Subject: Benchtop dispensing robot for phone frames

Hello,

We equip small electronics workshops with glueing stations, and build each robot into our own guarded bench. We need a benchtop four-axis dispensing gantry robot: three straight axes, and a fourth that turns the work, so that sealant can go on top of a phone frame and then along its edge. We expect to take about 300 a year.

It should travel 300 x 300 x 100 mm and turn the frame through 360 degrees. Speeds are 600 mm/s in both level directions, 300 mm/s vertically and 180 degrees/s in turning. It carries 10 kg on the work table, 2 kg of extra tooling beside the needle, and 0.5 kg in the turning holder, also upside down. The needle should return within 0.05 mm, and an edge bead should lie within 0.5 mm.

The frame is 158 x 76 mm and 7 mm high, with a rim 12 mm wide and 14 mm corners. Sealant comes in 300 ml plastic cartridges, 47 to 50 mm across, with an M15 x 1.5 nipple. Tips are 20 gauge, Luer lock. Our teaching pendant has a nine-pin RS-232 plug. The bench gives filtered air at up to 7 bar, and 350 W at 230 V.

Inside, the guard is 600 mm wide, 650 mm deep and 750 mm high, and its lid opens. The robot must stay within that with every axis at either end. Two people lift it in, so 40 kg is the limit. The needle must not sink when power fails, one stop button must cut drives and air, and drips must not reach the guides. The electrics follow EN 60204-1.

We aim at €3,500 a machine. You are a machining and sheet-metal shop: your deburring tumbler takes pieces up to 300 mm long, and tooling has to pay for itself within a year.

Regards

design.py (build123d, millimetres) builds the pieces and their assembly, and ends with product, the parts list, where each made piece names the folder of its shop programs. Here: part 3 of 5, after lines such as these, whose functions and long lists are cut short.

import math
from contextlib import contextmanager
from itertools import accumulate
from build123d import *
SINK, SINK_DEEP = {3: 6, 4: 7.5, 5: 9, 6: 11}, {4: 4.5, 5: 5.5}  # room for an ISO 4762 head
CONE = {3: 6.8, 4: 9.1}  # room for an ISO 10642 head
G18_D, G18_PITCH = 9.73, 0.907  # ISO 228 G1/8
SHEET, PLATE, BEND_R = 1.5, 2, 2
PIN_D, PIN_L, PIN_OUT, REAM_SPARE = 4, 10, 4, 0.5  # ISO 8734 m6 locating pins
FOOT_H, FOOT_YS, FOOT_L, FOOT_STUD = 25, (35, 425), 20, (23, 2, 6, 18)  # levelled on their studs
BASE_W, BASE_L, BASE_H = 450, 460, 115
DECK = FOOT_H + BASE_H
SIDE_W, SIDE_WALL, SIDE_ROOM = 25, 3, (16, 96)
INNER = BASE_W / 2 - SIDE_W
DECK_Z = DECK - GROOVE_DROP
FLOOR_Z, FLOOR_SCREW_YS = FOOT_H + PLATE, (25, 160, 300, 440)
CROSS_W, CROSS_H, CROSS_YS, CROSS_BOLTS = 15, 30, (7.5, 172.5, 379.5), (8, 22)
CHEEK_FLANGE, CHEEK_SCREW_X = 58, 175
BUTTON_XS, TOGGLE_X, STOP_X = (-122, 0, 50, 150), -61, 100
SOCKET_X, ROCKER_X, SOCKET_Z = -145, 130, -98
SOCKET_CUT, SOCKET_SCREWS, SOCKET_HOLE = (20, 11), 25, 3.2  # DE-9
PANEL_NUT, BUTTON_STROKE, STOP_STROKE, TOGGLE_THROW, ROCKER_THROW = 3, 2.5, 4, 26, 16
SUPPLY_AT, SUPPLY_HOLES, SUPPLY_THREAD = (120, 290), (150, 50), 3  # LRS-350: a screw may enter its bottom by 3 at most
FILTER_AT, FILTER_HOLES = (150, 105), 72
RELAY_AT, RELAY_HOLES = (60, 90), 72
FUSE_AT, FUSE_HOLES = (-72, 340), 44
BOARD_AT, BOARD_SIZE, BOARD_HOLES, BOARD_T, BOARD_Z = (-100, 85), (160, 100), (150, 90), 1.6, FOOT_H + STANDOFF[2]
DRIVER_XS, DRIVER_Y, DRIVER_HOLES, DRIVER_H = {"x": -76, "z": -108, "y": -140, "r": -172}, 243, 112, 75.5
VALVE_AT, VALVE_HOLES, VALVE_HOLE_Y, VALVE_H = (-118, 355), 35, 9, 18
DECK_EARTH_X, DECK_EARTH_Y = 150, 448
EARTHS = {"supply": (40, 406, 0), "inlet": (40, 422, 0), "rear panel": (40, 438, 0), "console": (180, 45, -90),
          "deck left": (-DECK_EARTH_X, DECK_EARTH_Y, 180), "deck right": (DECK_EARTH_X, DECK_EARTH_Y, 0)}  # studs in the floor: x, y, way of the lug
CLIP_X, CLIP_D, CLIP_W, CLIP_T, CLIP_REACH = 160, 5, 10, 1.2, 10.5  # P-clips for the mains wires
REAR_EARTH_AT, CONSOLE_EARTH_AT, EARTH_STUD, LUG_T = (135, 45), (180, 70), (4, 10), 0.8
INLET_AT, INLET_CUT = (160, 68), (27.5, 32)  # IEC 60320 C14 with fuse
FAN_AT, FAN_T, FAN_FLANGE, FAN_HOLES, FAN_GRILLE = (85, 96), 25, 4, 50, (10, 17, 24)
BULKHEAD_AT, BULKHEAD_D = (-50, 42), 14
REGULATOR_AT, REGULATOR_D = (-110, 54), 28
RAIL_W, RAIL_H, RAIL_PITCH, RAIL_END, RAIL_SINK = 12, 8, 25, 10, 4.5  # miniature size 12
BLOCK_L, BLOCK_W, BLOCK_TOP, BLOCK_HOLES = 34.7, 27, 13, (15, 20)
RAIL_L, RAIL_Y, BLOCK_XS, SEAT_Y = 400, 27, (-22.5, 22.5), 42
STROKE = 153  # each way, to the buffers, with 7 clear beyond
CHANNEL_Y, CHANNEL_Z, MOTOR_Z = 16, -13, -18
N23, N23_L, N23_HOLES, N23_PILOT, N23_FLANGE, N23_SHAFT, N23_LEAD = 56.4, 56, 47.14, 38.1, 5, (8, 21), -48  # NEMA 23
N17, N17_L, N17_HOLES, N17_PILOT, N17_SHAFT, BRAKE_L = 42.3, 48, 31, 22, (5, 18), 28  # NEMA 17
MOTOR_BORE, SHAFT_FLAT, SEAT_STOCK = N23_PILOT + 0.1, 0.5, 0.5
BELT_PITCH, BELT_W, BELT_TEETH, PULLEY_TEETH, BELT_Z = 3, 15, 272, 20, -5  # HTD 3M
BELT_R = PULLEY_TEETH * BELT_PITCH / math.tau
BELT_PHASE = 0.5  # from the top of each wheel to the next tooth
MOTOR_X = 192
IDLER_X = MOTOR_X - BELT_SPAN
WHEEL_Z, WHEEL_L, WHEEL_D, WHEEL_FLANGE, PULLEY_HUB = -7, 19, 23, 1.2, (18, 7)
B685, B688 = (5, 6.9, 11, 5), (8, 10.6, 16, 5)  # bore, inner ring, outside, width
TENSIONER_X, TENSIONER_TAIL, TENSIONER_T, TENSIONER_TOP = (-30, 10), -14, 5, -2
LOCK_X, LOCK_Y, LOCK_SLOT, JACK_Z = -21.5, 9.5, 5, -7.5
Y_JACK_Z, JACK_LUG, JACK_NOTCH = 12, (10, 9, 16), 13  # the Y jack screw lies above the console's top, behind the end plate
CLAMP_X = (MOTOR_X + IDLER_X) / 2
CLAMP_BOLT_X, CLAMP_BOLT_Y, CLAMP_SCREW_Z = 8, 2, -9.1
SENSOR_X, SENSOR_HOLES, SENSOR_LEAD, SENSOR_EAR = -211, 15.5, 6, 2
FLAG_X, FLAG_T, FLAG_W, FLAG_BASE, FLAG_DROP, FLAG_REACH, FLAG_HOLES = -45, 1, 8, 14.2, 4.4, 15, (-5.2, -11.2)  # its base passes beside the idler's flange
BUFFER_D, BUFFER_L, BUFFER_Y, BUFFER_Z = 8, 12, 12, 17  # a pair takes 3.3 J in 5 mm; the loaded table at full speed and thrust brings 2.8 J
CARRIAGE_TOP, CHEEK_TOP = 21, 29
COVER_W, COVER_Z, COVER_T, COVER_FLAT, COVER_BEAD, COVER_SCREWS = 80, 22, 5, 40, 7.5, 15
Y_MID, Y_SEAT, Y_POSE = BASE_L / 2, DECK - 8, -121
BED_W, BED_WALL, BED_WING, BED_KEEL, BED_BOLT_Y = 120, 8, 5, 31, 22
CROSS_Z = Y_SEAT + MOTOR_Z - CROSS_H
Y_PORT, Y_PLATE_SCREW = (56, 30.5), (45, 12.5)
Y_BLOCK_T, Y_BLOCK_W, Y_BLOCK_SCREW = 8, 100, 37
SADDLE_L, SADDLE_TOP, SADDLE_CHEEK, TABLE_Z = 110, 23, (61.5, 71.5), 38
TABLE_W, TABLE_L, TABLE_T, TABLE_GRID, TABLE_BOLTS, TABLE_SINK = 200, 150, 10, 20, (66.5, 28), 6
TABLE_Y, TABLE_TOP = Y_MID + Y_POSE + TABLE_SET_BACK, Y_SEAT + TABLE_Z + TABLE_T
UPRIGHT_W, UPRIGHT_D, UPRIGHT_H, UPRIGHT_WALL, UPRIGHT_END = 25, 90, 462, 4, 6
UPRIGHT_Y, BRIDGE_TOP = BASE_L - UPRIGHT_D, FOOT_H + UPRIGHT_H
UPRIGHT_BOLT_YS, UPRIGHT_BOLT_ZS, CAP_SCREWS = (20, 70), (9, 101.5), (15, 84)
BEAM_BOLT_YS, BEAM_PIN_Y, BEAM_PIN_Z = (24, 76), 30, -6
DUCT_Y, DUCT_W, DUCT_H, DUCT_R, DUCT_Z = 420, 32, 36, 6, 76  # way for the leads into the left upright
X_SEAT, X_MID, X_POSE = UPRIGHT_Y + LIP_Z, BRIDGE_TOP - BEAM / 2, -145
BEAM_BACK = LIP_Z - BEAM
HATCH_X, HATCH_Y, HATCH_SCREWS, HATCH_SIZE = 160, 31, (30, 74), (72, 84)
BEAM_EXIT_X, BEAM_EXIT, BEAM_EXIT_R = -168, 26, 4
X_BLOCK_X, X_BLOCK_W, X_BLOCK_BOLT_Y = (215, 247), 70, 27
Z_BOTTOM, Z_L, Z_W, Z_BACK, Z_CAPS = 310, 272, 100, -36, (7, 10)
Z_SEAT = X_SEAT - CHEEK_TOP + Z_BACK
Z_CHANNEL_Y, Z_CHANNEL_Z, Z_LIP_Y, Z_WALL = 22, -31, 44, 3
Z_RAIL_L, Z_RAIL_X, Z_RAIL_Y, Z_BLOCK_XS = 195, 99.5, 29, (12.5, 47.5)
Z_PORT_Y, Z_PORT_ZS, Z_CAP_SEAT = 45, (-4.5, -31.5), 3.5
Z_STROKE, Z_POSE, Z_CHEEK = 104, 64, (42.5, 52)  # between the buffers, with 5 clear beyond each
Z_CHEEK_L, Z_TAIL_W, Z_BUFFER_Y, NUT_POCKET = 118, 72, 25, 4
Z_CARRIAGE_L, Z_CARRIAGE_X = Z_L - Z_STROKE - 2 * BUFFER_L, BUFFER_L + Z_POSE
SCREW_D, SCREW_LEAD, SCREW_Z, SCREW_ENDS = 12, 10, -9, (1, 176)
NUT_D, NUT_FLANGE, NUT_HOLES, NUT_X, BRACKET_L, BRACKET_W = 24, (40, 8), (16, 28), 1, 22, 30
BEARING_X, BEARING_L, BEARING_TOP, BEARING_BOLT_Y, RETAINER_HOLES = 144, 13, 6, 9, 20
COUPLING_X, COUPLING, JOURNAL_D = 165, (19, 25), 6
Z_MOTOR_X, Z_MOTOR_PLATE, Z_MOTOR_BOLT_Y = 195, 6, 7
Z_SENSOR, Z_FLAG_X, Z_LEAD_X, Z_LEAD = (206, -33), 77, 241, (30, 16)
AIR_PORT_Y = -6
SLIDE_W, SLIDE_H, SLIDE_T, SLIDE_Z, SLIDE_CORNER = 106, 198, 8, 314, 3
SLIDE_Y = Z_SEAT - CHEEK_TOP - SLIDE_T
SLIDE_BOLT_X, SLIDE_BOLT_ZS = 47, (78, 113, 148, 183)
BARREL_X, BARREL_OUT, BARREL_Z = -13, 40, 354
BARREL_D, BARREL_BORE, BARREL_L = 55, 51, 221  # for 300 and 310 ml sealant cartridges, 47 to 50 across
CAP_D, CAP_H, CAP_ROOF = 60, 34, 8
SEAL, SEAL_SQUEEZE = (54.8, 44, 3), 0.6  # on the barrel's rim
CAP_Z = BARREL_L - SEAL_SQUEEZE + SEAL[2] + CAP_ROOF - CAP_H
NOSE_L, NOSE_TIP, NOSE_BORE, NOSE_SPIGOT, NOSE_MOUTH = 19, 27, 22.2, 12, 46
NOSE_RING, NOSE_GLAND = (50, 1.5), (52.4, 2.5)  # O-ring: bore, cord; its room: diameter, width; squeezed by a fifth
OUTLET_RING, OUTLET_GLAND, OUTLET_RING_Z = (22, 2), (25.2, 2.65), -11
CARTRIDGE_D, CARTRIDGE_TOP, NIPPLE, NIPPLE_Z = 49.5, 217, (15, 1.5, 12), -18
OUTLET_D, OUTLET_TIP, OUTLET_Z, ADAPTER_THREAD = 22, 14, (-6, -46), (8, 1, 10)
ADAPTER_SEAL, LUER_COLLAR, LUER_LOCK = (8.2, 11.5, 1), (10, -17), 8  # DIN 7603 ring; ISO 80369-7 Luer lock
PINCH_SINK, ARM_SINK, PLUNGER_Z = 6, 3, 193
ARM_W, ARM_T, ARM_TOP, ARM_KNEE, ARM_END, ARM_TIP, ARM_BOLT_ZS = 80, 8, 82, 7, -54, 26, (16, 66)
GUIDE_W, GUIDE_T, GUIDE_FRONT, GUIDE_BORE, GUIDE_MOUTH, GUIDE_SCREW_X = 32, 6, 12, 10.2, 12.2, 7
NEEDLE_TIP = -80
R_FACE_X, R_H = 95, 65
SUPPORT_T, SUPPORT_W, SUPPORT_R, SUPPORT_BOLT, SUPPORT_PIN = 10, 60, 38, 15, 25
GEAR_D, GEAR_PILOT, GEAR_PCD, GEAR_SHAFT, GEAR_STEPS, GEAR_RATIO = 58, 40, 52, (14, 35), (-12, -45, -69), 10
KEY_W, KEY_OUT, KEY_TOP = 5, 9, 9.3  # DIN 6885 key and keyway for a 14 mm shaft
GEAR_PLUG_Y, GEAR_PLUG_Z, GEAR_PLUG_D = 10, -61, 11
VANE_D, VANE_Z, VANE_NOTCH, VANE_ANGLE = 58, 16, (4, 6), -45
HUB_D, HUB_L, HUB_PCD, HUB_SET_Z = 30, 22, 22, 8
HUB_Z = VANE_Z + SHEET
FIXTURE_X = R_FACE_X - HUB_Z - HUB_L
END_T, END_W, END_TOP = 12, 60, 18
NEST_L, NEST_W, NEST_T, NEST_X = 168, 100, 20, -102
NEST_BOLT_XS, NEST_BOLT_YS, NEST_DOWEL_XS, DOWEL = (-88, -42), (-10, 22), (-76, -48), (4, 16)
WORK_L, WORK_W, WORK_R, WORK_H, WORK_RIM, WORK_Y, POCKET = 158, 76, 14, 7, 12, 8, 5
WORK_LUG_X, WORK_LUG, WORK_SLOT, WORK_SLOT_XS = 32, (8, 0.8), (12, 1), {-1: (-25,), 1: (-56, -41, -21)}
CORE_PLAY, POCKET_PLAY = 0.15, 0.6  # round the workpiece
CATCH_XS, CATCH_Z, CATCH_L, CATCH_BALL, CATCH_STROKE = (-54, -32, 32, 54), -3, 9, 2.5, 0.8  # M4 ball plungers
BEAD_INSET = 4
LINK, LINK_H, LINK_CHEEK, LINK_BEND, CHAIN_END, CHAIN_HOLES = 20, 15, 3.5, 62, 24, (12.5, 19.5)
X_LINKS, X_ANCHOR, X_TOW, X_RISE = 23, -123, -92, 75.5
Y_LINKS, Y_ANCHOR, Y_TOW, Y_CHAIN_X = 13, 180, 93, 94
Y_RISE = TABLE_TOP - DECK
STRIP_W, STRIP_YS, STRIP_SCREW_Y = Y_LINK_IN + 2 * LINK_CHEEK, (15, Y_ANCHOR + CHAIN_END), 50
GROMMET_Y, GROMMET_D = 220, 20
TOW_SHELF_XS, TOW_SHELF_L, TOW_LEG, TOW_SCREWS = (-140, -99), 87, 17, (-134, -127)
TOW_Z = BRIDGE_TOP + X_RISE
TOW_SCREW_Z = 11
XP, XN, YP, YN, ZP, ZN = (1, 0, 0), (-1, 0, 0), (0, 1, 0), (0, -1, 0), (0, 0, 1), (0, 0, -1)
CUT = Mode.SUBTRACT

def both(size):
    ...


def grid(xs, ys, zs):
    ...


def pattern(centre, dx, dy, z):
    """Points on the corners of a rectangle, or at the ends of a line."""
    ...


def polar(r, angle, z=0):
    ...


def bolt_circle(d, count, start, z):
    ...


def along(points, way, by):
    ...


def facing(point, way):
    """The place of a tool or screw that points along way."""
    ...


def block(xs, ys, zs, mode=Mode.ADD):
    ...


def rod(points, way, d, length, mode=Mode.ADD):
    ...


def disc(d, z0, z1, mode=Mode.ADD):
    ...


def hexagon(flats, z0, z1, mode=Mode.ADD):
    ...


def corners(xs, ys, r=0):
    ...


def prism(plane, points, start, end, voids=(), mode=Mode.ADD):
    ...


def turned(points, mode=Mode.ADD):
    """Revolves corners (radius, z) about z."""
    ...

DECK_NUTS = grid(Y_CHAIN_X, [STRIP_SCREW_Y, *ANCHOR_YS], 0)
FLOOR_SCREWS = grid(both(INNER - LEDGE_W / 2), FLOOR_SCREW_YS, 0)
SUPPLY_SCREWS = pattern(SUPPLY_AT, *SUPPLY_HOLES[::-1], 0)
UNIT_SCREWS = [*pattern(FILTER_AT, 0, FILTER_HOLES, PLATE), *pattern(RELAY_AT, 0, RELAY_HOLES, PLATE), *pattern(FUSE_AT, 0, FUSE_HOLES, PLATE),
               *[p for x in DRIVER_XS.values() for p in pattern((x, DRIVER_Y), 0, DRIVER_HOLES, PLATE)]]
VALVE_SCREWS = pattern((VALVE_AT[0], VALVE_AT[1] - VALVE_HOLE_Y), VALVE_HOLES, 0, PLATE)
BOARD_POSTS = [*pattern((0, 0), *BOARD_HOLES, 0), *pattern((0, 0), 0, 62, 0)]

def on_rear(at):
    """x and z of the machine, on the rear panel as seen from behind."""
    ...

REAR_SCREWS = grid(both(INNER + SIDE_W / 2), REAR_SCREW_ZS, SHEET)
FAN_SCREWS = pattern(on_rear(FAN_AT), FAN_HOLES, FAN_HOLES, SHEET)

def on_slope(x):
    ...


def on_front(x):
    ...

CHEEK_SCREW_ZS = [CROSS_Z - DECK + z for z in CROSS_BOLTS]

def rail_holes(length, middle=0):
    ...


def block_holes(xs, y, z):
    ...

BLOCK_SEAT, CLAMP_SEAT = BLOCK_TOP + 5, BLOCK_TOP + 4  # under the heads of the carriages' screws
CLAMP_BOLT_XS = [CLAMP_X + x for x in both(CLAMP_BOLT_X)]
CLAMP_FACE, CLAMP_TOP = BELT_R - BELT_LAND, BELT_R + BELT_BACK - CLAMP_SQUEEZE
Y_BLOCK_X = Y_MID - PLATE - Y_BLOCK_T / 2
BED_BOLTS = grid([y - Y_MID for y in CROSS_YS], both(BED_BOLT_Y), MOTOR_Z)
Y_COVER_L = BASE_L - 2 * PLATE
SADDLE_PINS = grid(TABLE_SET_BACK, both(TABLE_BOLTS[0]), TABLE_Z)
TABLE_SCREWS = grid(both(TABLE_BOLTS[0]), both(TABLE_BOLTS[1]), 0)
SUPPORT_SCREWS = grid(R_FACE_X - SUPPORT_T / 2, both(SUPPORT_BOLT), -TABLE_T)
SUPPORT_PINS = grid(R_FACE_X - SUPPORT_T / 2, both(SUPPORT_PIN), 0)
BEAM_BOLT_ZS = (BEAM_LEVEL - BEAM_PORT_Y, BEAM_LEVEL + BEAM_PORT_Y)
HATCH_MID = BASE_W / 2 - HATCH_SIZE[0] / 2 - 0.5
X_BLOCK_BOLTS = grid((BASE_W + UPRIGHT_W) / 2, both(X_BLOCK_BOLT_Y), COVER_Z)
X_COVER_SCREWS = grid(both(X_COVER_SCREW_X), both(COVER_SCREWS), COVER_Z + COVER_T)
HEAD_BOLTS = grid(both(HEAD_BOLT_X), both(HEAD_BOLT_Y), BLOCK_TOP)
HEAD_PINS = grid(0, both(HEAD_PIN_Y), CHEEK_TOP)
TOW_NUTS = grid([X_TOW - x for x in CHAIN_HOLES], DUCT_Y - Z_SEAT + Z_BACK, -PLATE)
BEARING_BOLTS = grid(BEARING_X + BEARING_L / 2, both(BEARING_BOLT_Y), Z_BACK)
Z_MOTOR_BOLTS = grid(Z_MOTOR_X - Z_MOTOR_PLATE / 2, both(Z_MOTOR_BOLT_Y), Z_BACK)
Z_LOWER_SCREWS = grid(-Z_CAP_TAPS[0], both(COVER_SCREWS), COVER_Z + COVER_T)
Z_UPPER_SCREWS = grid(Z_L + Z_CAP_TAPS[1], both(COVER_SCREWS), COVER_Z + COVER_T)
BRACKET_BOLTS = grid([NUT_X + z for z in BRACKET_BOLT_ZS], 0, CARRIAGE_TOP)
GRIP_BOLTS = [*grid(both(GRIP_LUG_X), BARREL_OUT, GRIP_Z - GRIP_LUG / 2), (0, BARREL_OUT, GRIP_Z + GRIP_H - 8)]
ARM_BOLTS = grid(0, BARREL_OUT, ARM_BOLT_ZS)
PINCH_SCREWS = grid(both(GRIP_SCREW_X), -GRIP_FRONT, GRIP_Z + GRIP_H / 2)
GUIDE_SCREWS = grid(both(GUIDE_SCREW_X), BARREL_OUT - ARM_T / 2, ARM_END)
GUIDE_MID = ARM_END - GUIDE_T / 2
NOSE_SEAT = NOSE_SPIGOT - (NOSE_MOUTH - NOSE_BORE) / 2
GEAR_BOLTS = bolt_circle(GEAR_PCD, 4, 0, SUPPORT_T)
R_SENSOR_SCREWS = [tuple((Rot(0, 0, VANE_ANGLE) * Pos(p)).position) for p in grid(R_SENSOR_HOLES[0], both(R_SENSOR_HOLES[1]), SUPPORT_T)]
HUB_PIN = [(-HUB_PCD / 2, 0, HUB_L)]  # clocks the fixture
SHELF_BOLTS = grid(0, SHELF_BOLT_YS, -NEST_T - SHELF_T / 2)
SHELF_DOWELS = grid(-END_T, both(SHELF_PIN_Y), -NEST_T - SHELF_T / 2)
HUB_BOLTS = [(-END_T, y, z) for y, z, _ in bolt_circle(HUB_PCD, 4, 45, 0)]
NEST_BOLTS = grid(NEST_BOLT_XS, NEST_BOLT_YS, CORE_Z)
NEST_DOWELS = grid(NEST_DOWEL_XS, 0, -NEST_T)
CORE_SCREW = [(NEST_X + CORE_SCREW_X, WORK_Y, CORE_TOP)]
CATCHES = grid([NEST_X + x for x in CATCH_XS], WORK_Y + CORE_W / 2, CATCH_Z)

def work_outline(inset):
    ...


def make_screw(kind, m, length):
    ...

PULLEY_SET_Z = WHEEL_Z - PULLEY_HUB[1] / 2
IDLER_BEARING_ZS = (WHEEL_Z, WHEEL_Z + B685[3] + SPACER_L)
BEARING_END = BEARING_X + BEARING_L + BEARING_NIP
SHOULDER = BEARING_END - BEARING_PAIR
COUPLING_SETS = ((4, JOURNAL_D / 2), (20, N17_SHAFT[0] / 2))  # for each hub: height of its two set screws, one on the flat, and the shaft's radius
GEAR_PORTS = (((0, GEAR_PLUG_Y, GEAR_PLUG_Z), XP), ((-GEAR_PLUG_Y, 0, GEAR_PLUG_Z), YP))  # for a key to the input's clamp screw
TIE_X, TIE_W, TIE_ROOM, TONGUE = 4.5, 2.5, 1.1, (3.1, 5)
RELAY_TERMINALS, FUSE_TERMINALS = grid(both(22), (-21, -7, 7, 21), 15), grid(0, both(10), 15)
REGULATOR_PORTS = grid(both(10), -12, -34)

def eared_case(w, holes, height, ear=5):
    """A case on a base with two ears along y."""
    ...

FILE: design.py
def make_stop_relay():
    with BuildPart() as relay:
        eared_case(56, RELAY_HOLES, 18)
        block(both(14), both(16), (18, 40))
        rod(RELAY_TERMINALS, ZP, 6, 3, CUT)
    return relay.part


def make_fuse_holder():
    with BuildPart() as holder:
        eared_case(14, FUSE_HOLES, 18)
        rod(FUSE_TERMINALS, ZP, 6, 3, CUT)
    return holder.part


DRIVER_PLUGS = {"step": -30, "power": 4, "motor": 30}


def make_driver():
    with BuildPart() as driver:
        eared_case(25.5, DRIVER_HOLES, DRIVER_H - 10, 3)
        with Locations((13, 0, 36)), GridLocations(0, 9, 1, 10):  # cooling fins
            Box(10, 5, 60, mode=CUT)
    return driver.part


def make_driver_plugs():
    with BuildPart() as plugs:
        block((-6, 6), both(44), (DRIVER_H - 10, DRIVER_H - 8))
        for y in DRIVER_PLUGS.values():
            block((-5, 5), (y - 10, y + 10), (DRIVER_H - 8, DRIVER_H))
    return plugs.part


def make_fan():
    with BuildPart() as frame:
        for z in (0, FAN_T - FAN_FLANGE):
            prism(Plane.XY, corners(both(30), both(30), 4), z, z + FAN_FLANGE)
        disc(59.5, 0, FAN_T)
        disc(57, 0, FAN_T, CUT)
        disc(31, 0, 3)
        disc(3, 0, 15)
        with PolarLocations(22, 3):
            Box(15, 3, 3, align=(Align.CENTER, Align.CENTER, Align.MIN))
        rod(pattern((0, 0), FAN_HOLES, FAN_HOLES, 0), ZP, 4.3, FAN_T, CUT)
    return frame.part


def make_fan_rotor():
    with BuildPart() as rotor:
        disc(31, 3.5, 23)
        with Locations((0, 0, 13)), PolarLocations(20, 7):
            Box(13, 18, 1, rotation=(50, 0, 0))
        disc(3.05, 0, 15, CUT)
    return rotor.part


def make_earth_lug():
    with BuildPart() as lug:
        disc(8.5, 0, LUG_T)
        block((0, 12), both(2), (0, LUG_T))
        rod([(8, 0, 2.5)], XP, 4.9, 10)
        disc(4.3, 0, 1, CUT)
    return lug.part


VALVE_PORTS = {"A": ((0, 13.5, 9), YN), "P": ((-8, -13.5, 9), YP), "R": ((8, -13.5, 9), YP)}


def make_air_valve():
    with BuildPart() as body:
        block(both(22), both(13.5), (0, VALVE_H))
        block((-27, -22), both(12), (0.3, VALVE_H - 0.3))  # spring cover
        rod(pattern((0, VALVE_HOLE_Y), VALVE_HOLES, 0, 0), ZP, 3.3, VALVE_H, CUT)
        for point, way in VALVE_PORTS.values():
            rod([point], way, G18_D, 8, CUT)
    return body.part


def make_valve_coil():
    with BuildPart() as coil:
        block((22, 60), both(13), (0.3, 17.7))
        rod([(60, 0, VALVE_H / 2)], XP, 12, 8)  # nut
        block((35, 59), (13, 30), (1, 17))  # plug
    return coil.part


def make_air_fitting():
    with BuildPart() as fitting:
        disc(G18_D, -6, 0)
        hexagon(13, 0, 5)
        disc(11.8, 5, 19)
        disc(4.5, -6, 2, CUT)
        disc(6.1, 2, 19, CUT)
    return fitting.part


def make_silencer():
    with BuildPart() as silencer:
        hexagon(12, 0, 4)
        turned([(0, -6), (G18_D / 2, -6), (G18_D / 2, 4), (3.5, 16), (0, 16)])
    return silencer.part


def make_elbow(thread, flats, d, height, reach, tube, run=0):
    """A push-in elbow with its mouth at +x; with run, a tee that also opens along z."""
    with BuildPart() as elbow:
        disc(thread, -0.7 * min(thread, 8.5), 0)
        hexagon(flats, 0, 5)
        turned([(0, 5), (d / 2, 5), (d / 2, run or height + d / 2, 1 if run else d / 2 - 1), (0, run or height + d / 2)])
        rod([(0, 0, height)], XP, d - 0.6, reach - 3)
        rod([(0, 0, height)], XP, tube + 2, reach)
        rod([(reach, 0, height)], XN, d - 0.6, 1.5)  # release collar
        disc(0.4 * thread, -6, run or height + 1, CUT)
        rod([(0, 0, height)], XP, 0.3 * thread, reach, CUT)
        rod([(reach, 0, height)], XN, tube + 0.1, 2 * tube, CUT)
        if run:
            disc(tube + 0.1, run - 10, run, CUT)
    return elbow.part


BIG_ELBOW, SMALL_ELBOW, TEE = (G18_D, 13, 12.8, 12, 21, 6), (5, 8, 9, 20, 13, 4), (5, 10, 11, 12, 19, 6, 28)  # the tee and the big elbow's head


def make_bulkhead():
    with BuildPart() as union:
        disc(BULKHEAD_D, -20, 0)
        hexagon(17, 0, 4)
        disc(11, 4, 8)
        disc(6.1, -20, 8, CUT)
    return union.part


def make_regulator():
    """Panel mounted, with a gauge in its knob and push-in ports at its back."""
    with BuildPart() as regulator:
        prism(Plane.XY, corners(both(20), both(20), 4), -34, -SHEET)
        turned([(0, -SHEET), (REGULATOR_D / 2, -SHEET), (REGULATOR_D / 2, 7), (13, 7), (13, 20, 2), (10, 20), (10, 19), (0, 19)])
        rod(REGULATOR_PORTS, ZP, 6.1, 12, CUT)
    return regulator.part


def make_cartridge():
    r, n = CARTRIDGE_D / 2, NIPPLE[0] / 2
    cone = NOSE_SEAT - NOSE_BORE / 2  # where the shoulder's cone meets the axis
    with BuildPart() as cartridge:
        turned([(n - 3, NIPPLE_Z), (n, NIPPLE_Z), (n, cone + n), (r, cone + r), (r, CARTRIDGE_TOP), (r - 1, CARTRIDGE_TOP), (r - 1, cone + r + 1), (n - 3, cone + n - 1)])
    return cartridge.part


def make_plunger():
    r = CARTRIDGE_D / 2 - 1
    with BuildPart() as plunger:
        turned([(0, 0), (r, 0, 2), (r, 22), (r - 1, 22), (r - 1, 1.5, 1), (0, 1.5)])
    return plunger.part


def make_luer_adapter():
    """M8 x 1 to a male Luer lock (ISO 80369-7)."""
    r, lock, mouth, seat = LUER_COLLAR[0] / 2, LUER_LOCK / 2, LUER_COLLAR[1], -ADAPTER_SEAL[2]
    with BuildPart() as adapter:
        turned([(0, -19), (2, -19), (2.27, -10), (lock, -10), (lock, mouth), (r, mouth), (r, seat), (4, seat), (4, 8), (0, 8)])
        hexagon(13, -7, seat)
        disc(2.5, -19, 8, CUT)
    return adapter.part


def make_needle():
    """Its threaded hub draws it on to the adapter's cone."""
    tip, lock = NEEDLE_TIP - OUTLET_Z[1], LUER_LOCK / 2
    with BuildPart() as needle:
        turned([(0.3, tip), (0.55, tip), (1.8, -20.2), (2.6, -19.2), (2.9, -16), (lock, -16), (lock, -12), (2.21, -12), (1.99, -19.3), (1.2, -19.7)])
    return needle.part


def make_workpiece():
    top = WORK_H - POCKET
    with BuildPart() as frame:
        prism(Plane.XY, work_outline(0), -POCKET, top, [work_outline(WORK_RIM)])
        prism(Plane.XY, work_outline(BEAD_INSET - 1.5), top - 1.5, top, [work_outline(BEAD_INSET + 1.5)], CUT)  # glue groove
        rod(pattern((NEST_X, WORK_Y + WORK_W / 2 - WORK_RIM), 2 * WORK_LUG_X, 0, top), ZN, *WORK_LUG)
        for hand, xs in WORK_SLOT_XS.items():  # for the phone's side keys
            with Locations(*grid([NEST_X + x for x in xs], WORK_Y + hand * WORK_W / 2, top)):
                Box(WORK_SLOT[0], 3, 2 * WORK_SLOT[1], mode=CUT)
    return frame.part


# ================================================================ assembly plan
# Medium thread locker goes on the set screws, idler axles, ball plungers, the ball screw's lock nut, and all screws of motors, rails and carriages.
# The air fittings come with sealant on their threads.
PLACES, BODIES, JOINS, ORDER, SCREWS, SWITCHES = {}, {"frame": []}, [], [], {}, {}
NOW = {"frame": Location(), "body": "frame", "steps": ORDER}

X_UNIT = Location(Plane((0, X_SEAT, X_MID), XP, YN))
Y_UNIT = Location(Plane((0, Y_MID, Y_SEAT), YP, ZP))
Z_UNIT = Location(Plane((X_POSE, Z_SEAT, Z_BOTTOM), ZP, YN))
Z_SCREW = Pos(X_POSE, Z_SEAT - SCREW_Z, Z_BOTTOM)
R_UNIT = Location(Plane((R_FACE_X, TABLE_Y, TABLE_TOP + R_H), YN, XN))
FIXTURE = Pos(FIXTURE_X, TABLE_Y, TABLE_TOP + R_H)
BARREL = Pos(X_POSE + BARREL_X, SLIDE_Y - BARREL_OUT, BARREL_Z)
REAR = Location(Plane((0, BASE_L, FOOT_H), XN, YP))
REAR_EARTH = Location(Plane((REAR_EARTH_AT[0], BASE_L, REAR_EARTH_AT[1]), XN, YN))
CONSOLE_EARTH = Location(Plane((CONSOLE_EARTH_AT[0], 0, CONSOLE_EARTH_AT[1]), ZN, YP))
FLOOR_EARTHS = {name: Pos(x, y, FLOOR_Z) * Rot(0, 0, way) for name, (x, y, way) in EARTHS.items()}
DECK_EARTHS = {name: Location(Plane((hand * DECK_EARTH_X, DECK_EARTH_Y, DECK_Z), (hand, 0, 0), ZN)) for hand, name in ((-1, "deck left"), (1, "deck right"))}
VALVE = Pos(*VALVE_AT, FLOOR_Z) * Rot(0, 0, 180)
SUPPLY = Pos(*SUPPLY_AT, FLOOR_Z) * Rot(0, 0, -90)
TEE_PLACE = Z_UNIT * Pos(Z_L + Z_CAPS[1] / 2, AIR_PORT_Y, Z_BACK) * Rot(180, 0, -90)
ELBOW_PLACE = Pos(0, 0, CAP_Z + CAP_H) * Rot(0, 0, 135)
WHEEL_TURN = Rot(0, 0, -math.degrees(BELT_PHASE / BELT_R))
SCREW_TURN = Rot(0, 0, 45)  # all four set screws of the coupling look out of the Z housing
# first pin, links, run and rise to the last pin, run a mm of the axis, towed body
CHAINS = {"x": (Pos(X_ANCHOR, DUCT_Y, BRIDGE_TOP + LINK_H / 2), X_LINKS, X_TOW - X_ANCHOR, X_RISE, 1, "x carriage"),
          "y": (Pos(Y_CHAIN_X, Y_ANCHOR, DECK + LINK_H / 2) * Rot(0, 0, -90), Y_LINKS, Y_ANCHOR - Y_TOW, Y_RISE, -1, "y carriage")}
CHAIN_PARTS = {"x": ("Wide chain anchor", "Wide chain link", "Wide chain tow", "Long cable tie"), "y": ("Chain anchor", "Chain link", "Chain tow", "Cable tie")}
CHAIN_STEP = {"x": 4, "y": 2.5}
RANGES = {"x": (-STROKE - X_POSE, STROKE - X_POSE), "y": (-STROKE - Y_POSE, STROKE - Y_POSE), "z": (-Z_POSE, Z_STROKE - Z_POSE), "r": (-180, 180)}


def spot(frame, point=(0, 0, 0)):
    return [round(v, 4) for v in (frame * Pos(point)).position]


def aim(frame, way):
    return [round(a - b, 4) for a, b in zip(spot(frame, way), spot(frame))]


@contextmanager
def using(**settings):
    """Sets the frame that places are given in, or the body that the copies belong to."""
    before = dict(NOW)
    NOW.update(settings)
    yield
    NOW.update(before)


def copy(name, at=Location(), body=None):
    PLACES.setdefault(name, []).append(NOW["frame"] * at)
    label = f"{name}-{len(PLACES[name])}"
    BODIES.setdefault(body or NOW["body"], []).append(label)
    return label


def step(copies, way=None, travel=40, **how):
    NOW["steps"].append({"put": copies, **({"from": aim(NOW["frame"], way), "travel": travel} if way else {}), **how})
    return copies


def fit(names, places=Location(), way=None, travel=40, **how):
    """One step: a piece, or the parts of a bought unit, at each place, coming from way."""
    names, places = [names] if isinstance(names, str) else names, places if isinstance(places, list) else [places]
    return step([copy(name, at) for at in places for name in names], way, travel, **how)


def join(copies, name, how):
    JOINS.extend([label, f"{name}-{len(PLACES[name])}", how] for label in copies)


@contextmanager
def bench(name, way=None, travel=40, **how):
    """What is built aside and goes in as one."""
    group = {"group": name, "steps": []}
    with using(steps=group["steps"]):
        yield
    NOW["steps"].append(group)
    step(["@" + name], way, travel, **how)


def screws(kind, m, length, points, way, sunk=0, travel=None):
    name = f"{kind} screw M{m}x{length}"
    SCREWS[name] = (kind, m, length)
    sunk += CONE[m] / 2 - 1.12 * m if kind == "Flat" else 0
    return fit(name, [facing(p, way) for p in along(points, way, sunk)], tuple(-Vector(way)), round(travel or length + max(sunk, 0) + 2))


def set_screw(length, tip, way):
    return screws("Set", 4, length, [tip], way, -length)


def buffers(points, way):
    fit(("Buffer", "Buffer stud"), [facing(p, way) for p in points], way, 8)


def pins(points, way, seat, out=PIN_OUT):
    """They are pressed along way into the piece named seat."""
    join(fit("Locating pin", [facing(p, way) for p in along(points, way, PIN_L - out)], tuple(-Vector(way)), PIN_L), seat, "press")


def bearing(size, z, way, inner, outer):
    """Gives back the outer ring."""
    return step([copy(f"Bearing {size} inner", Pos(0, 0, z), inner), copy(f"Bearing {size} outer", Pos(0, 0, z), outer)], way, 15)[1:]


def nuts(name, points, way):
    """They bear at the points, and are pushed along way."""
    return fit(name, [facing(p, way) for p in points], tuple(-Vector(way)), 8)


def earth_stud(at, sheet, t):
    with using(frame=at):
        join(fit("Earth stud", Pos(0, 0, -t), ZN, 12), sheet, "press")


def earth_lug(at):
    with using(frame=at):
        fit("Earth lug", way=ZP, travel=12)
        fit("Nylon nut M4", Pos(0, 0, LUG_T) * Rot(0, 0, 30), ZP, 12)


def edging(name, point, way):
    fit(name, Location(Plane(point, YP, way)), in_place="wound")  # a cut length, pushed on all round the edge; drawn as a closed ring

def rails(name, length, middle, y):
    """The master rail is pushed against its shoulder. The other's screws get their last turn while a gauge on both rails' blocks is run along."""
    fit(name, [Pos(middle, side) for side in both(y)], ZP)
    screws("Black", 3, 8, grid(rail_holes(length, middle), both(y), RAIL_H), ZN, RAIL_SINK)


def ball_blocks(xs, y, body, travel):
    with using(body=body):
        for x in reversed(xs):
            fit("Ball block", [Pos(x, side) for side in both(y)], XN, travel)


def belt_axis(axis, pose, tensioner, carriage, top, seats):
    """Everything that X and Y have in common."""
    unit, moving = NOW["frame"], f"{axis} carriage"
    rails("Long rail", RAIL_L, 0, RAIL_Y)
    with bench(f"{axis} motor", ZN, 120), using(frame=unit * Pos(MOTOR_X, 0)):
        step([copy("Stepper", Pos(0, 0, MOTOR_Z) * Rot(0, 0, 180)), copy("Stepper shaft", Pos(0, 0, MOTOR_Z) * WHEEL_TURN, f"{axis} rotor")])
        with using(frame=NOW["frame"] * WHEEL_TURN, body=f"{axis} rotor"):
            fit("Pulley", way=ZP)
            set_screw(5, (0, N23_SHAFT[0] / 2 - SHAFT_FLAT, PULLEY_SET_Z), YN)
            set_screw(5, (N23_SHAFT[0] / 2, 0, PULLEY_SET_Z), XN)
    screws("Black", 4, 12, pattern((MOTOR_X, 0), N23_HOLES, N23_HOLES, MOTOR_Z - N23_FLANGE), ZP, travel=80)
    with bench(f"{axis} tensioner", ZP), using(frame=unit * Pos(IDLER_X, 0)):
        fit(tensioner)
        with bench(f"{axis} idler wheel", ZP):
            step([copy("Idler", WHEEL_TURN, f"{axis} idler")])
            join(bearing(685, IDLER_BEARING_ZS[0], ZN, "frame", f"{axis} idler"), "Idler", "press")
            fit("Idler spacer", Pos(0, 0, WHEEL_Z + B685[3]), ZP)
            join(bearing(685, IDLER_BEARING_ZS[1], ZP, "frame", f"{axis} idler"), "Idler", "press")
        fit("Idler axle", Pos(0, 0, IDLER_BEARING_ZS[1] + B685[3]), ZP)
    with bench(f"{axis} belt", ZP):
        fit("Belt", Pos(IDLER_X, 0, BELT_Z))
        with using(frame=unit * Pos(pose + CLAMP_X, 0), body=moving):
            fit("Belt clamp", way=ZN)
            fit("Clamp plate", Location(Plane((0, CLAMP_TOP, 0), XN, YP)), YP)
            screws("Button", 3, 8, grid(both(CLAMP_BOLT_X), CLAMP_TOP + PLATE, CLAMP_SCREW_Z), YN)
    screws("Black", 4, 16, grid(IDLER_X + LOCK_X, both(LOCK_Y), TENSIONER_TOP), ZN)  # tightened once the jack screw has set 35 N in each run: over the rated pull, and over half the peak
    ball_blocks([pose + x for x in BLOCK_XS], RAIL_Y, moving, 220)
    fit("Home sensor", Pos(SENSOR_X, RAIL_Y), ZP)
    screws("Black", 2.5, 6, pattern((SENSOR_X, RAIL_Y), 0, SENSOR_HOLES, SENSOR_EAR), ZN)
    with using(frame=unit * Pos(pose, 0), body=moving):
        with bench(f"{axis} carriage with flag", ZP, 60):
            fit(carriage)
            pins(seats, ZN, carriage)
            home_flag(Pos(FLAG_X, RAIL_Y, BLOCK_TOP))
        screws("Black", 3, 8, block_holes(BLOCK_XS, RAIL_Y, top), ZN, top - BLOCK_SEAT)
        screws("Black", 4, 12, grid(CLAMP_BOLT_XS, CLAMP_BOLT_Y, top), ZN, top - CLAMP_SEAT)


def home_flag(at):
    with using(frame=NOW["frame"] * at):
        fit("Home flag", way=ZN)
        screws("Button", 3, 6, grid(0, FLAG_HOLES, -FLAG_T), ZP)


def chain_bends(axis, travel=0):
    """The angle at each pin of a cable chain: straight, half a turn, straight."""
    _, links, run, rise, sense, _ = CHAINS[axis]
    run += sense * travel
    arc = math.pi * rise / 2 / LINK
    start = (links - arc + run / LINK) / 2
    for _ in range(200):
        bends = [180 / arc * max(min(k + 0.5, start + arc) - max(k - 0.5, start), 0) for k in range(links + 1)]
        end = [sum(v) for v in zip(*(polar(LINK, angle) for angle in accumulate(bends[:-1])))]
        start, arc = start + (run - end[0]) / (4 * LINK), arc + (rise - end[1]) / LINK
    return bends


def chain_links(axis):
    """Body and place of each link, and last of the towed end."""
    at, links, *_, towed = CHAINS[axis]
    still = min(next(k for k, bend in enumerate(chain_bends(axis, end)) if bend) for end in RANGES[axis])  # links that never lift count as frame
    for k, bend in enumerate(chain_bends(axis)):
        at = at * Rot(0, -bend, 0)
        yield "frame" if k < still else towed if k == links else f"{axis} link {k + 1}", at
        at = at * Pos(LINK, 0)


def build_base():
    def side(hand, name):
        fit(name, Pos(hand * INNER, 0, FOOT_H))
        pins(grid(hand * BASE_W / 2, UPRIGHT_Y + UPRIGHT_D / 2, [FOOT_H + z for z in UPRIGHT_BOLT_ZS]), (-hand, 0, 0), name)

    side(-1, "Side left")
    for k, y in enumerate(CROSS_YS):
        with bench(f"cross member {k + 1}", XP, 20), using(frame=Pos(0, y, CROSS_Z)):
            fit("Cross member")
            for hand in (-1, 1):
                pins([(hand * INNER, 0, CROSS_H / 2)], (-hand, 0, 0), "Cross member", SIDE_WALL)
            if y in CROSS_YS[::2]:
                pins([(0, 0, CROSS_H)], ZN, "Cross member")
            if y in CROSS_YS[1:]:
                fit("Wire clip", Pos(CLIP_X, 0) * Rot(0, 180, 0), ZN)
                screws("Button", 4, 12, [(CLIP_X - CLIP_REACH, 0, -2 * CLIP_T)], ZP)
    with bench("side right with pins", XP):
        side(1, "Side right")
    for hand in (-1, 1):
        screws("Cap", 6, 16, grid(hand * BASE_W / 2, CROSS_YS, [CROSS_Z + z for z in CROSS_BOLTS]), (-hand, 0, 0), SIDE_W - SIDE_WALL)
    for k, (x, y, z) in enumerate(grid(both(INNER + SIDE_W / 2), FOOT_YS, FOOT_H)):
        with bench(f"foot {k + 1}", ZN, 20):
            fit(("Foot", "Foot stud"), Pos(x, y, FOOT_L))
            fit("Foot nut", facing((x, y, z), ZP), ZP, 20)
    with using(frame=Y_UNIT):
        with bench("y unit", ZP, 100):
            fit("Y bed")
            belt_axis("y", Y_POSE, "Y tensioner", "Y saddle", SADDLE_TOP, SADDLE_PINS)
            for turn in (0, 180):
                with using(frame=Y_UNIT * Rot(0, 0, turn) * Pos(-Y_BLOCK_X, 0)):
                    fit("Y end block", way=ZP)
                    screws("Black", 4, 12, grid(0, both(Y_BLOCK_SCREW), -BED_WING), ZP)
                    buffers(grid(Y_BLOCK_T / 2, both(BUFFER_Y), BUFFER_Z), XP)
            screws("Black", 4, 16, [(-Y_COVER_L / 2, 0, Y_JACK_Z)], XP, SINK_DEEP[4])
            fit("Y cover", way=ZP)
            for turn in (0, 180):
                with using(frame=Y_UNIT * Rot(0, 0, turn) * Location(Plane.YZ.offset(Y_COVER_L / 2))):
                    fit("Y end plate", way=ZP)
                    screws("Button", 4, 8, grid(both(Y_PLATE_SCREW[0]), Y_PLATE_SCREW[1], PLATE), ZN)
                    screws("Button", 3, 8, grid(both(Y_PORT[0]), Y_PORT[1], PLATE), ZN)
        screws("Black", 5, 40, along(BED_BOLTS, ZN, CROSS_H), ZP)


def build_decks():
    """They slide in from behind once the leads have been plugged in from above."""
    with using(frame=Pos(0, 0, DECK_Z)):
        for name, at in DECK_EARTHS.items():
            with bench(f"{name} with stud", YP, BASE_L + 10):
                fit(name.capitalize())
                earth_stud(at, name.capitalize(), SHEET)
                if name == "deck right":
                    join(nuts("Clinch nut M3", DECK_NUTS, ZP), "Deck right", "press")
                earth_lug(at)
        fit("Grommet", Pos(Y_CHAIN_X, GROMMET_Y, SHEET), ZP, 8)
        fit("Chain strip", Pos(Y_CHAIN_X, 0, SHEET), ZP)
        screws("Flat", 3, 6, [(Y_CHAIN_X, STRIP_SCREW_Y, SHEET + PLATE)], ZN)


def build_anchors():
    for axis, (anchor, *_) in CHAINS.items():
        with using(frame=anchor):
            fit(CHAIN_PARTS[axis][0], way=ZP, travel=8)
            screws("Button", 3, 8 if axis == "y" else 6, grid([-x for x in CHAIN_HOLES], 0, PLATE - LINK_H / 2), ZN, travel=20)


# name, fixed part, moving part, nut, place on the console
CONTROLS = [*[(f"button {k + 1}", "Button", "Start cap" if x > STOP_X else "Button cap", "Button nut", on_slope(x)) for k, x in enumerate(BUTTON_XS)],
            ("stop", "Stop switch", "Stop head", "Stop nut", on_slope(STOP_X))]
LEVER = on_slope(TOGGLE_X) * Pos(0, 0, 6.3) * Rot(TOGGLE_THROW / 2, 0, 0)


def build_console():
    with bench("console", YN, 60), using(frame=Pos(0, 0, DECK)):
        fit("Console")
        for hand, name in ((-1, "Cheek left"), (1, "Cheek right")):
            with bench(f"{name.lower()} with nuts", (hand, 0, 0), 70):
                join(fit(name), "Console", "weld")
                join(nuts("Clinch nut M4", grid(hand * CHEEK_SCREW_X, -PLATE, CHEEK_SCREW_ZS), YP), name, "press")
                if hand > 0:
                    earth_stud(CONSOLE_EARTH, name, PLATE)
        earth_lug(CONSOLE_EARTH)
        for name, fixed, moving, nut, at in CONTROLS:
            SWITCHES[name] = step([copy(fixed, at), copy(moving, at, name)], aim(at, ZP))
            fit(nut, at * facing((0, 0, -SHEET), ZP), aim(at, ZN))
        at = on_slope(TOGGLE_X)
        step([copy("Toggle", at), copy("Toggle lever", LEVER, "toggle")], path=[aim(at, (0, 0, -13)), aim(LEVER, (0, 0, -20))])
        fit("Toggle nut", at, path=[aim(at, (0, 0, 11)), aim(LEVER, (0, 0, 20))])
        at = on_front(ROCKER_X)
        join(step([copy("Rocker switch", at), copy("Rocker", at, "rocker")], YN)[:1], "Console", "snap")
        fit(("Pendant socket", "Pendant insert"), on_front(SOCKET_X), YP)
        fit("Jack screw", [on_front(SOCKET_X + x) for x in both(SOCKET_SCREWS / 2)], YN, 10)
    screws("Black", 4, 20, grid(both(CHEEK_SCREW_X), CROSS_W, [CROSS_Z + z for z in CROSS_BOLTS]), YN)


def build_bridge():
    """Each piece is pushed on to its pins from the side, so that no painted faces slide on each other."""
    def post(hand, name):
        with bench(f"{name.lower()} with cap", (hand, 0, 0)):
            fit(name, Pos(hand * BASE_W / 2, UPRIGHT_Y, FOOT_H))
            if hand < 0:
                edging("Upper edging", (-BASE_W / 2, DUCT_Y, X_MID), XN)
            with using(frame=Pos(hand * (BASE_W + UPRIGHT_W) / 2, UPRIGHT_Y + UPRIGHT_D / 2, BRIDGE_TOP)):
                fit("Upright cap", way=ZP)
                screws("Button", 3, 8, pattern((0, 0), *CAP_SCREWS, SHEET), ZN)

    def bolts(hand, ys, zs):
        points = grid(hand * (BASE_W / 2 + UPRIGHT_W), [UPRIGHT_Y + y for y in ys], [FOOT_H + z for z in zs])
        screws("Cap", 6, 16, points, (-hand, 0, 0), UPRIGHT_W - UPRIGHT_WALL)

    post(-1, "Upright left")
    bolts(-1, UPRIGHT_BOLT_YS, UPRIGHT_BOLT_ZS)
    edging("Lower edging", (SIDE_WALL - BASE_W / 2, DUCT_Y, FOOT_H + DUCT_Z), XN)
    edging("Side edging", (-INNER, DUCT_Y, FOOT_H + DUCT_Z), XN)
    with bench("x unit", XP, 20):
        with using(frame=X_UNIT):
            fit("Beam")
            for hand in (-1, 1):
                pins(grid(hand * BASE_W / 2, both(BEAM_PIN_Y), BEAM_PIN_Z), (-hand, 0, 0), "Beam")
            belt_axis("x", X_POSE, "Tensioner", "X carriage", CARRIAGE_TOP, HEAD_PINS)
            fit("Motor hatch", Pos(HATCH_MID, 0, BEAM_BACK - SHEET), ZN)
            screws("Button", 3, 6, pattern((HATCH_MID, 0), *HATCH_SCREWS, BEAM_BACK - SHEET), ZP)
        edging("Beam edging", (BEAM_EXIT_X, DUCT_Y, BRIDGE_TOP), ZN)
    bolts(-1, BEAM_BOLT_YS, BEAM_BOLT_ZS)
    post(1, "Upright right")
    bolts(1, UPRIGHT_BOLT_YS, UPRIGHT_BOLT_ZS)
    bolts(1, BEAM_BOLT_YS, BEAM_BOLT_ZS)
    with using(frame=X_UNIT):
        screws("Black", 4, 20, [(-BASE_W / 2 - UPRIGHT_W, 0, JACK_Z)], XP, UPRIGHT_W - UPRIGHT_WALL)
        for turn in (180, 0):
            with using(frame=X_UNIT * Rot(0, 0, turn)):
                fit("X end block", way=ZP)
                screws("Black", 4, 12, X_BLOCK_BOLTS, ZN, SINK_DEEP[4])
                buffers(grid(X_BLOCK_X[0], both(BUFFER_Y), BUFFER_Z), XN)
        fit("X cover", way=ZP)
        screws("Button", 4, 12, X_COVER_SCREWS, ZN)


def build_z_drive():
    nut = Z_CARRIAGE_X + NUT_X
    with bench("ball screw set", YN, 70):
        step([copy("Ball screw", SCREW_TURN, "z rotor"), copy("Ball nut", Pos(0, 0, nut), "z slide")])
        with using(body="z slide"):
            fit("Nut bracket", Pos(0, 0, nut), ZP, 130)
            screws("Black", 4, 16, pattern((0, 0), *NUT_HOLES, nut - NUT_FLANGE[1]), ZP)
        with bench("fixed bearing", ZP):
            fit("Z bearing block", Pos(0, 0, BEARING_X))
            bearing(688, SHOULDER, ZP, "z rotor", "x carriage")
            fit("Bearing shim", Pos(0, 0, SHOULDER + B688[3]), ZP, 15)
            bearing(688, BEARING_END - B688[3], ZP, "z rotor", "x carriage")
            fit("Bearing retainer", Pos(0, 0, BEARING_END), ZP)
            screws("Black", 3, 8, pattern((0, 0), RETAINER_HOLES, RETAINER_HOLES, BEARING_END + PLATE), ZN)
        with using(body="z rotor"):
            fit("Lock nut", Pos(0, 0, BEARING_END), ZP)
            fit("Coupling", SCREW_TURN * Pos(0, 0, COUPLING_X), ZP)
    with bench("z motor", ZP, 110):
        motor = Pos(0, 0, Z_MOTOR_X) * Rot(180, 0, 0)
        step([copy("Z stepper", motor), copy("Z brake", motor), copy("Z stepper shaft", SCREW_TURN * motor, "z rotor")])
        fit("Z motor plate", Pos(0, 0, Z_MOTOR_X), ZN)
        screws("Black", 3, 10, pattern((0, 0), N17_HOLES, N17_HOLES, Z_MOTOR_X - Z_MOTOR_PLATE), ZP)
    with using(frame=Z_SCREW * SCREW_TURN, body="z rotor"):
        for z, r in COUPLING_SETS:
            set_screw(6, (0, SHAFT_FLAT - r, COUPLING_X + z), YP)
            set_screw(6, (-r, 0, COUPLING_X + z), XP)


def build_z():
    with using(frame=Z_UNIT, body="x carriage"), bench("z unit", ZP, 130):
        fit("Z housing")
        rails("Short rail", Z_RAIL_L, Z_RAIL_X, Z_RAIL_Y)
        fit("Small grommet", Pos(*Z_SENSOR, Z_BACK + Z_WALL), ZN, 8)
        fit("Home sensor", Pos(*Z_SENSOR), ZP)
        screws("Black", 2.5, 6, pattern(Z_SENSOR, 0, SENSOR_HOLES, SENSOR_EAR), ZN)
        with using(frame=Z_SCREW):
            build_z_drive()
        screws("Flat", 4, 10, BEARING_BOLTS, ZP)
        screws("Flat", 3, 10, Z_MOTOR_BOLTS, ZP)
        with using(frame=Pos(0, Z_SEAT - Z_BACK, TOW_Z)):
            with bench("chain bracket with nuts", YP):
                fit("Chain bracket")
                join(nuts("Clinch nut M3", TOW_NUTS, ZP), "Chain bracket", "press")
            screws("Button", 3, 6, grid(TOW_SCREWS, PLATE, TOW_SCREW_Z), YN)
        ball_blocks([Z_CARRIAGE_X + x for x in Z_BLOCK_XS], Z_RAIL_Y, "z slide", 150)
        with using(frame=Z_UNIT * Pos(Z_CARRIAGE_X, 0), body="z slide"):
            with bench("z carriage with flag", ZP):
                fit("Z carriage")
                home_flag(Pos(Z_FLAG_X, Z_SENSOR[1], BLOCK_TOP) * Rot(0, 0, 180))
            screws("Black", 3, 8, block_holes(Z_BLOCK_XS, Z_RAIL_Y, CARRIAGE_TOP), ZN, CARRIAGE_TOP - BLOCK_SEAT)
            screws("Black", 4, 12, BRACKET_BOLTS, ZN, CARRIAGE_TOP - CLAMP_SEAT)
        for name, x, inward, outward in (("Z bottom cap", 0, XP, XN), ("Z top cap", Z_L, XN, XP)):
            with bench(name.lower(), outward):
                fit(name, Pos(x, 0))
                buffers(grid(x, both(Z_BUFFER_Y), BUFFER_Z), inward)
            screws("Black", 3, 10, along(grid(x, both(Z_PORT_Y), Z_PORT_ZS), outward, Z_CAP_SEAT), inward, travel=20)
        fit("Z cover", way=ZP)
        screws("Flat", 3, 10, Z_LOWER_SCREWS, ZN)
        screws("Button", 3, 10, Z_UPPER_SCREWS, ZN)
        fit("Spare outlet", Pos(Z_L + Z_CAPS[1] / 2, AIR_PORT_Y, COVER_Z) * Rot(0, 0, -135), ZP)  # its own valve is shut until a tube is pushed in; drawn open
        with using(frame=TEE_PLACE):
            fit("Air tee", way=ZP, travel=10)
    with using(frame=X_UNIT * Pos(X_POSE, 0), body="x carriage"):
        screws("Black", 5, 20, HEAD_BOLTS, ZP, SINK_DEEP[5])


def build_head():
    with using(frame=Pos(X_POSE, SLIDE_Y, SLIDE_Z), body="z slide"):
        fit("Slide plate", way=YN)
        for kind, heights in (("Black", SLIDE_BOLT_ZS[:2]), ("Cap", SLIDE_BOLT_ZS[2:])):
            screws(kind, 4, 10, grid(both(SLIDE_BOLT_X), 0, heights), YP, SINK_DEEP[4])
    with using(frame=BARREL, body="z slide"):
        fit(("Barrel saddle", "Guide arm"), way=YN)
        screws("Black", 5, 16, along(GRIP_BOLTS[:2], YN, ARM_T), YP, travel=50)
        screws("Black", 5, 12, along(GRIP_BOLTS[2:] + ARM_BOLTS, YN, ARM_T), YP, ARM_SINK)
        fit("Needle guide", way=ZN, travel=15)
        screws("Black", 3, 12, along(GUIDE_SCREWS, ZN, GUIDE_T), ZP)
        with bench("loaded barrel", ZP, 220):
            fit("Barrel")
            with bench("nose with rings", ZN):
                fit("Barrel nose")
                fit("Nose ring", Pos(0, 0, NOSE_GLAND[1] / 2), in_place="opened")
                fit("Outlet ring", Pos(0, 0, OUTLET_RING_Z), in_place="opened")
            with bench("cartridge with needle", ZP, BARREL_L - NEEDLE_TIP + 5):
                step([copy("Cartridge"), copy("Plunger", Pos(0, 0, PLUNGER_Z), "plunger")])  # the silicone counts in the cartridge's mass and is not drawn
                fit("Outlet", way=ZN)
                fit("Sealing ring", Pos(0, 0, OUTLET_Z[1] - ADAPTER_SEAL[2]), ZN)
                fit("Luer adapter", Pos(0, 0, OUTLET_Z[1]), ZN)
                join(fit("Needle", Pos(0, 0, OUTLET_Z[1]), ZN), "Luer adapter", "press")  # on the cone, drawn tight by half a turn of the Luer thread
            with bench("cap with seal", ZP):
                fit("Barrel cap", Pos(0, 0, CAP_Z))
                fit("Cap seal", Pos(0, 0, CAP_Z + CAP_H - CAP_ROOF - SEAL[2]), ZN)
                fit("Air elbow", ELBOW_PLACE, ZP)
        join(fit("Barrel clamp", way=YN), "Barrel", "clamp")
        screws("Black", 4, 35, PINCH_SCREWS, YP, PINCH_SINK)
        screws("Black", 3, 16, [(LUER_COLLAR[0] / 2, 0, GUIDE_MID)], XN, -16)


def build_r_drive():
    motor = Pos(0, 0, GEAR_STEPS[2])
    with bench("geared motor", ZN, 50):
        step([copy("Gearhead"), copy("Gearhead ring", Pos(0, 0, GEAR_STEPS[1])), copy("Gearhead output", body="fixture"), copy("Gearhead input", body="r rotor")])
        join(step([copy("Stepper", motor), copy("Stepper shaft", motor, "r rotor")], ZN)[1:], "Gearhead input", "clamp")
        screws("Black", 4, 12, pattern((0, 0), N23_HOLES, N23_HOLES, GEAR_STEPS[2] - N23_FLANGE), ZP, travel=70)
        with using(body="r rotor"):
            screws("Black", 4, 12, [(4, GEAR_PLUG_Y, GEAR_PLUG_Z)], XN, travel=40)
        for point, way in GEAR_PORTS:
            fit("Gearhead plug", Location(Plane(*along([point], way, GEAR_D / 2), z_dir=way)), way, 10)
    screws("Black", 5, 20, GEAR_BOLTS, ZN)
    with using(frame=R_UNIT * Pos(0, 0, HUB_Z), body="fixture"):
        with bench("hub with disc", ZP):
            fit("R hub")
            pins(HUB_PIN, ZN, "R hub")
            fit("Homing disc", Pos(0, 0, -SHEET), ZN)
            screws("Button", 3, 6, bolt_circle(HUB_PCD, 2, 90, -SHEET), ZP)
        set_screw(6, (KEY_OUT, 0, HUB_SET_Z), XN)
    with using(frame=R_UNIT * Rot(0, 0, VANE_ANGLE)):
        fit("R sensor", Pos(0, 0, SUPPORT_T), XP, 20)
    screws("Black", 2.5, 6, along(R_SENSOR_SCREWS, ZP, SENSOR_EAR), ZN)


def build_table():
    with using(frame=Pos(0, TABLE_Y, TABLE_TOP), body="y carriage"):
        with bench("table with support", ZP):
            fit("Table")
            pins(SUPPORT_PINS, ZN, "Table")
            with using(frame=R_UNIT):
                fit("R support", way=YP)
            screws("Black", 5, 12, SUPPORT_SCREWS, ZP, TABLE_SINK)
        screws("Black", 5, 12, TABLE_SCREWS, ZN, TABLE_SINK)
        with using(frame=R_UNIT):
            build_r_drive()
    with using(frame=FIXTURE, body="fixture"):
        with bench("fixture bracket", XN):
            fit("Fixture shelf")
            for points, way, back in ((NEST_DOWELS, ZN, ZP), (SHELF_DOWELS, XN, XP)):
                join(fit("Dowel", [facing(p, way) for p in along(points, way, DOWEL[1] / 2)], back), "Fixture shelf", "press")
            fit("Fixture end", way=XP)
            screws("Black", 5, 20, SHELF_BOLTS, XN, SINK_DEEP[5])
        screws("Black", 4, 16, HUB_BOLTS, XP, SINK_DEEP[4])
        screws("Black", 5, 20, [(-END_T, 0, 0)], XP, SINK_DEEP[5])
        fit("Nest", way=ZP, travel=15)
        screws("Black", 5, 16, NEST_BOLTS, ZN, SINK_DEEP[5])
        with bench("core with catches", ZP, 15):
            fit("Nest core")
            for at in (facing(p, YN) for p in CATCHES):  # the sprung balls stand where the workpiece presses them, without joints
                step([copy("Catch", at), copy("Catch ball", at * Pos(0, 0, 2 * CORE_PLAY - CATCH_STROKE))], YN, 60)
        screws("Black", 4, 16, CORE_SCREW, ZN, SINK_DEEP[4])
        step([copy("Workpiece", Pos(0, CORE_PLAY), "workpiece")], ZP, 10)


def build_chains():
    for axis, (anchor, link, tow, tie) in CHAIN_PARTS.items():
        *links, (towed, last) = chain_links(axis)
        step([copy(tow, last, towed)], ZP, 8)
        with using(frame=last, body=towed):
            screws("Button", 3, 6, grid(CHAIN_HOLES, 0, LINK_H / 2 - PLATE), ZP, travel=20)
        for body, at in links:  # the chain comes ready linked, each link's cheeks sprung over the pins of the next
            step([copy(link, at, body)], in_place="opened")
        for end, at, body in ((anchor, CHAINS[axis][0], "frame"), (tow, last * Rot(0, 180, 0), towed)):
            join(step([copy(tie, at * Pos(-TIE_X, 0), body)], in_place="tied"), end, "tie")


def build_electrics():
    with bench("floor with electrics", ZN, 100):
        with using(frame=Pos(0, 0, FOOT_H)):
            fit("Floor")
            join(fit("Standoff", [Pos(p) for p in along(BOARD_POSTS, BOARD_AT, 1)], ZN) + nuts("Clinch nut M4", along(UNIT_SCREWS, ZN, PLATE), ZP), "Floor", "press")
        for at in FLOOR_EARTHS.values():
            earth_stud(at, "Floor", PLATE)
        for at in FLOOR_EARTHS.values():
            earth_lug(at)
        fit(("Supply", "Supply terminals"), SUPPLY, ZP)
        with using(frame=VALVE), bench("valve with fittings", ZP):
            fit(("Air valve", "Valve coil"))
            for name, (point, way) in zip(("Air elbow", "Air fitting", "Silencer"), VALVE_PORTS.values()):
                fit(name, Location(Plane(point, ZP, -Vector(way))), tuple(-Vector(way)), 10)
        with using(frame=Pos(0, 0, FLOOR_Z)):
            step([copy("Mains filter", Pos(*FILTER_AT)), *[copy("Filter terminals", Pos(*FILTER_AT) * Rot(0, 0, turn)) for turn in (0, 180)]], ZP)
            fit("Stop relay", Pos(*RELAY_AT), ZP)
            fit("Fuse holder", Pos(*FUSE_AT), ZP)
            fit(("Driver", "Driver plugs"), [Pos(x, DRIVER_Y) for x in DRIVER_XS.values()], ZP)
        with using(frame=Pos(*BOARD_AT, BOARD_Z)):
            fit("Motion board", way=ZP)
            screws("Button", 3, 6, along(BOARD_POSTS, ZP, BOARD_T), ZN)
        with using(frame=Pos(0, 0, FOOT_H)):
            screws("Button", 4, PLATE + SUPPLY_THREAD, SUPPLY_SCREWS, ZP)
            screws("Button", 4, 6, along(UNIT_SCREWS, ZP, PLATE), ZN)
            screws("Button", 3, 25, along(VALVE_SCREWS, ZN, PLATE), ZP)
            nuts("Nylon nut M3", along(VALVE_SCREWS, ZP, VALVE_H), ZN)
    screws("Button", 4, 8, along(FLOOR_SCREWS, ZP, FOOT_H), ZP)

def build_rear():
    with using(frame=REAR):
        with bench("rear panel with fittings", ZP, 50):
            fit("Rear panel")
            earth_stud(REAR_EARTH, "Rear panel", SHEET)
            earth_lug(REAR_EARTH)
            join(fit("Mains inlet", Pos(*on_rear(INLET_AT), SHEET), ZP), "Rear panel", "snap")
            fit(("Fan", "Fan rotor"), Pos(*on_rear(FAN_AT), -FAN_T), ZN)  # blows in, and out by the floor's slots; its rotor has no joint
            screws("Button", 4, 12, FAN_SCREWS, ZN)
            for p in along(FAN_SCREWS, ZN, SHEET + FAN_FLANGE):  # each goes in sideways, between the fan's flanges
                fit("Nylon nut M4", facing(p, ZP), path=[aim(REAR, (0, 0, -8)), aim(REAR, (math.copysign(12, p[0] + FAN_AT[0]), 0, 0))])
            fit("Bulkhead", Pos(*on_rear(BULKHEAD_AT), SHEET), ZP)
            fit("Bulkhead nut", facing((*on_rear(BULKHEAD_AT), 0), ZP), ZN)
            fit("Regulator", Pos(*on_rear(REGULATOR_AT), SHEET), ZN)
            fit("Regulator nut", Pos(*on_rear(REGULATOR_AT), SHEET), ZP)
        screws("Button", 4, 8, REAR_SCREWS, ZN)


def placed(name, piece):
    return [place * piece for place in PLACES[name]]


def screwed(kind, m, length):
    return placed(f"{kind} screw M{m}x{length}", make_screw(kind, m, length))


# ================================================================ motion
def joint(name, kind, on, moves, frame, way, **more):
    return {"name": name, "type": kind, "on": on, "moves": moves, "at": spot(frame), "axis": aim(frame, way), **more}


def chain_joints(axis):
    links = list(chain_links(axis))
    return [joint(body, "hinge", before, body, at, YN, range=[round(-bend, 3), round(LINK_BEND - bend, 3)], limp=True)
            for (before, _), (body, at), bend in zip([("frame", None), *links], links[:-1], chain_bends(axis)) if body != "frame"]


def chain_loop(axis):
    *_, (last, _), (towed, at) = chain_links(axis)
    return {"between": [last, towed], "at": spot(at), "axis": aim(at, YP)}
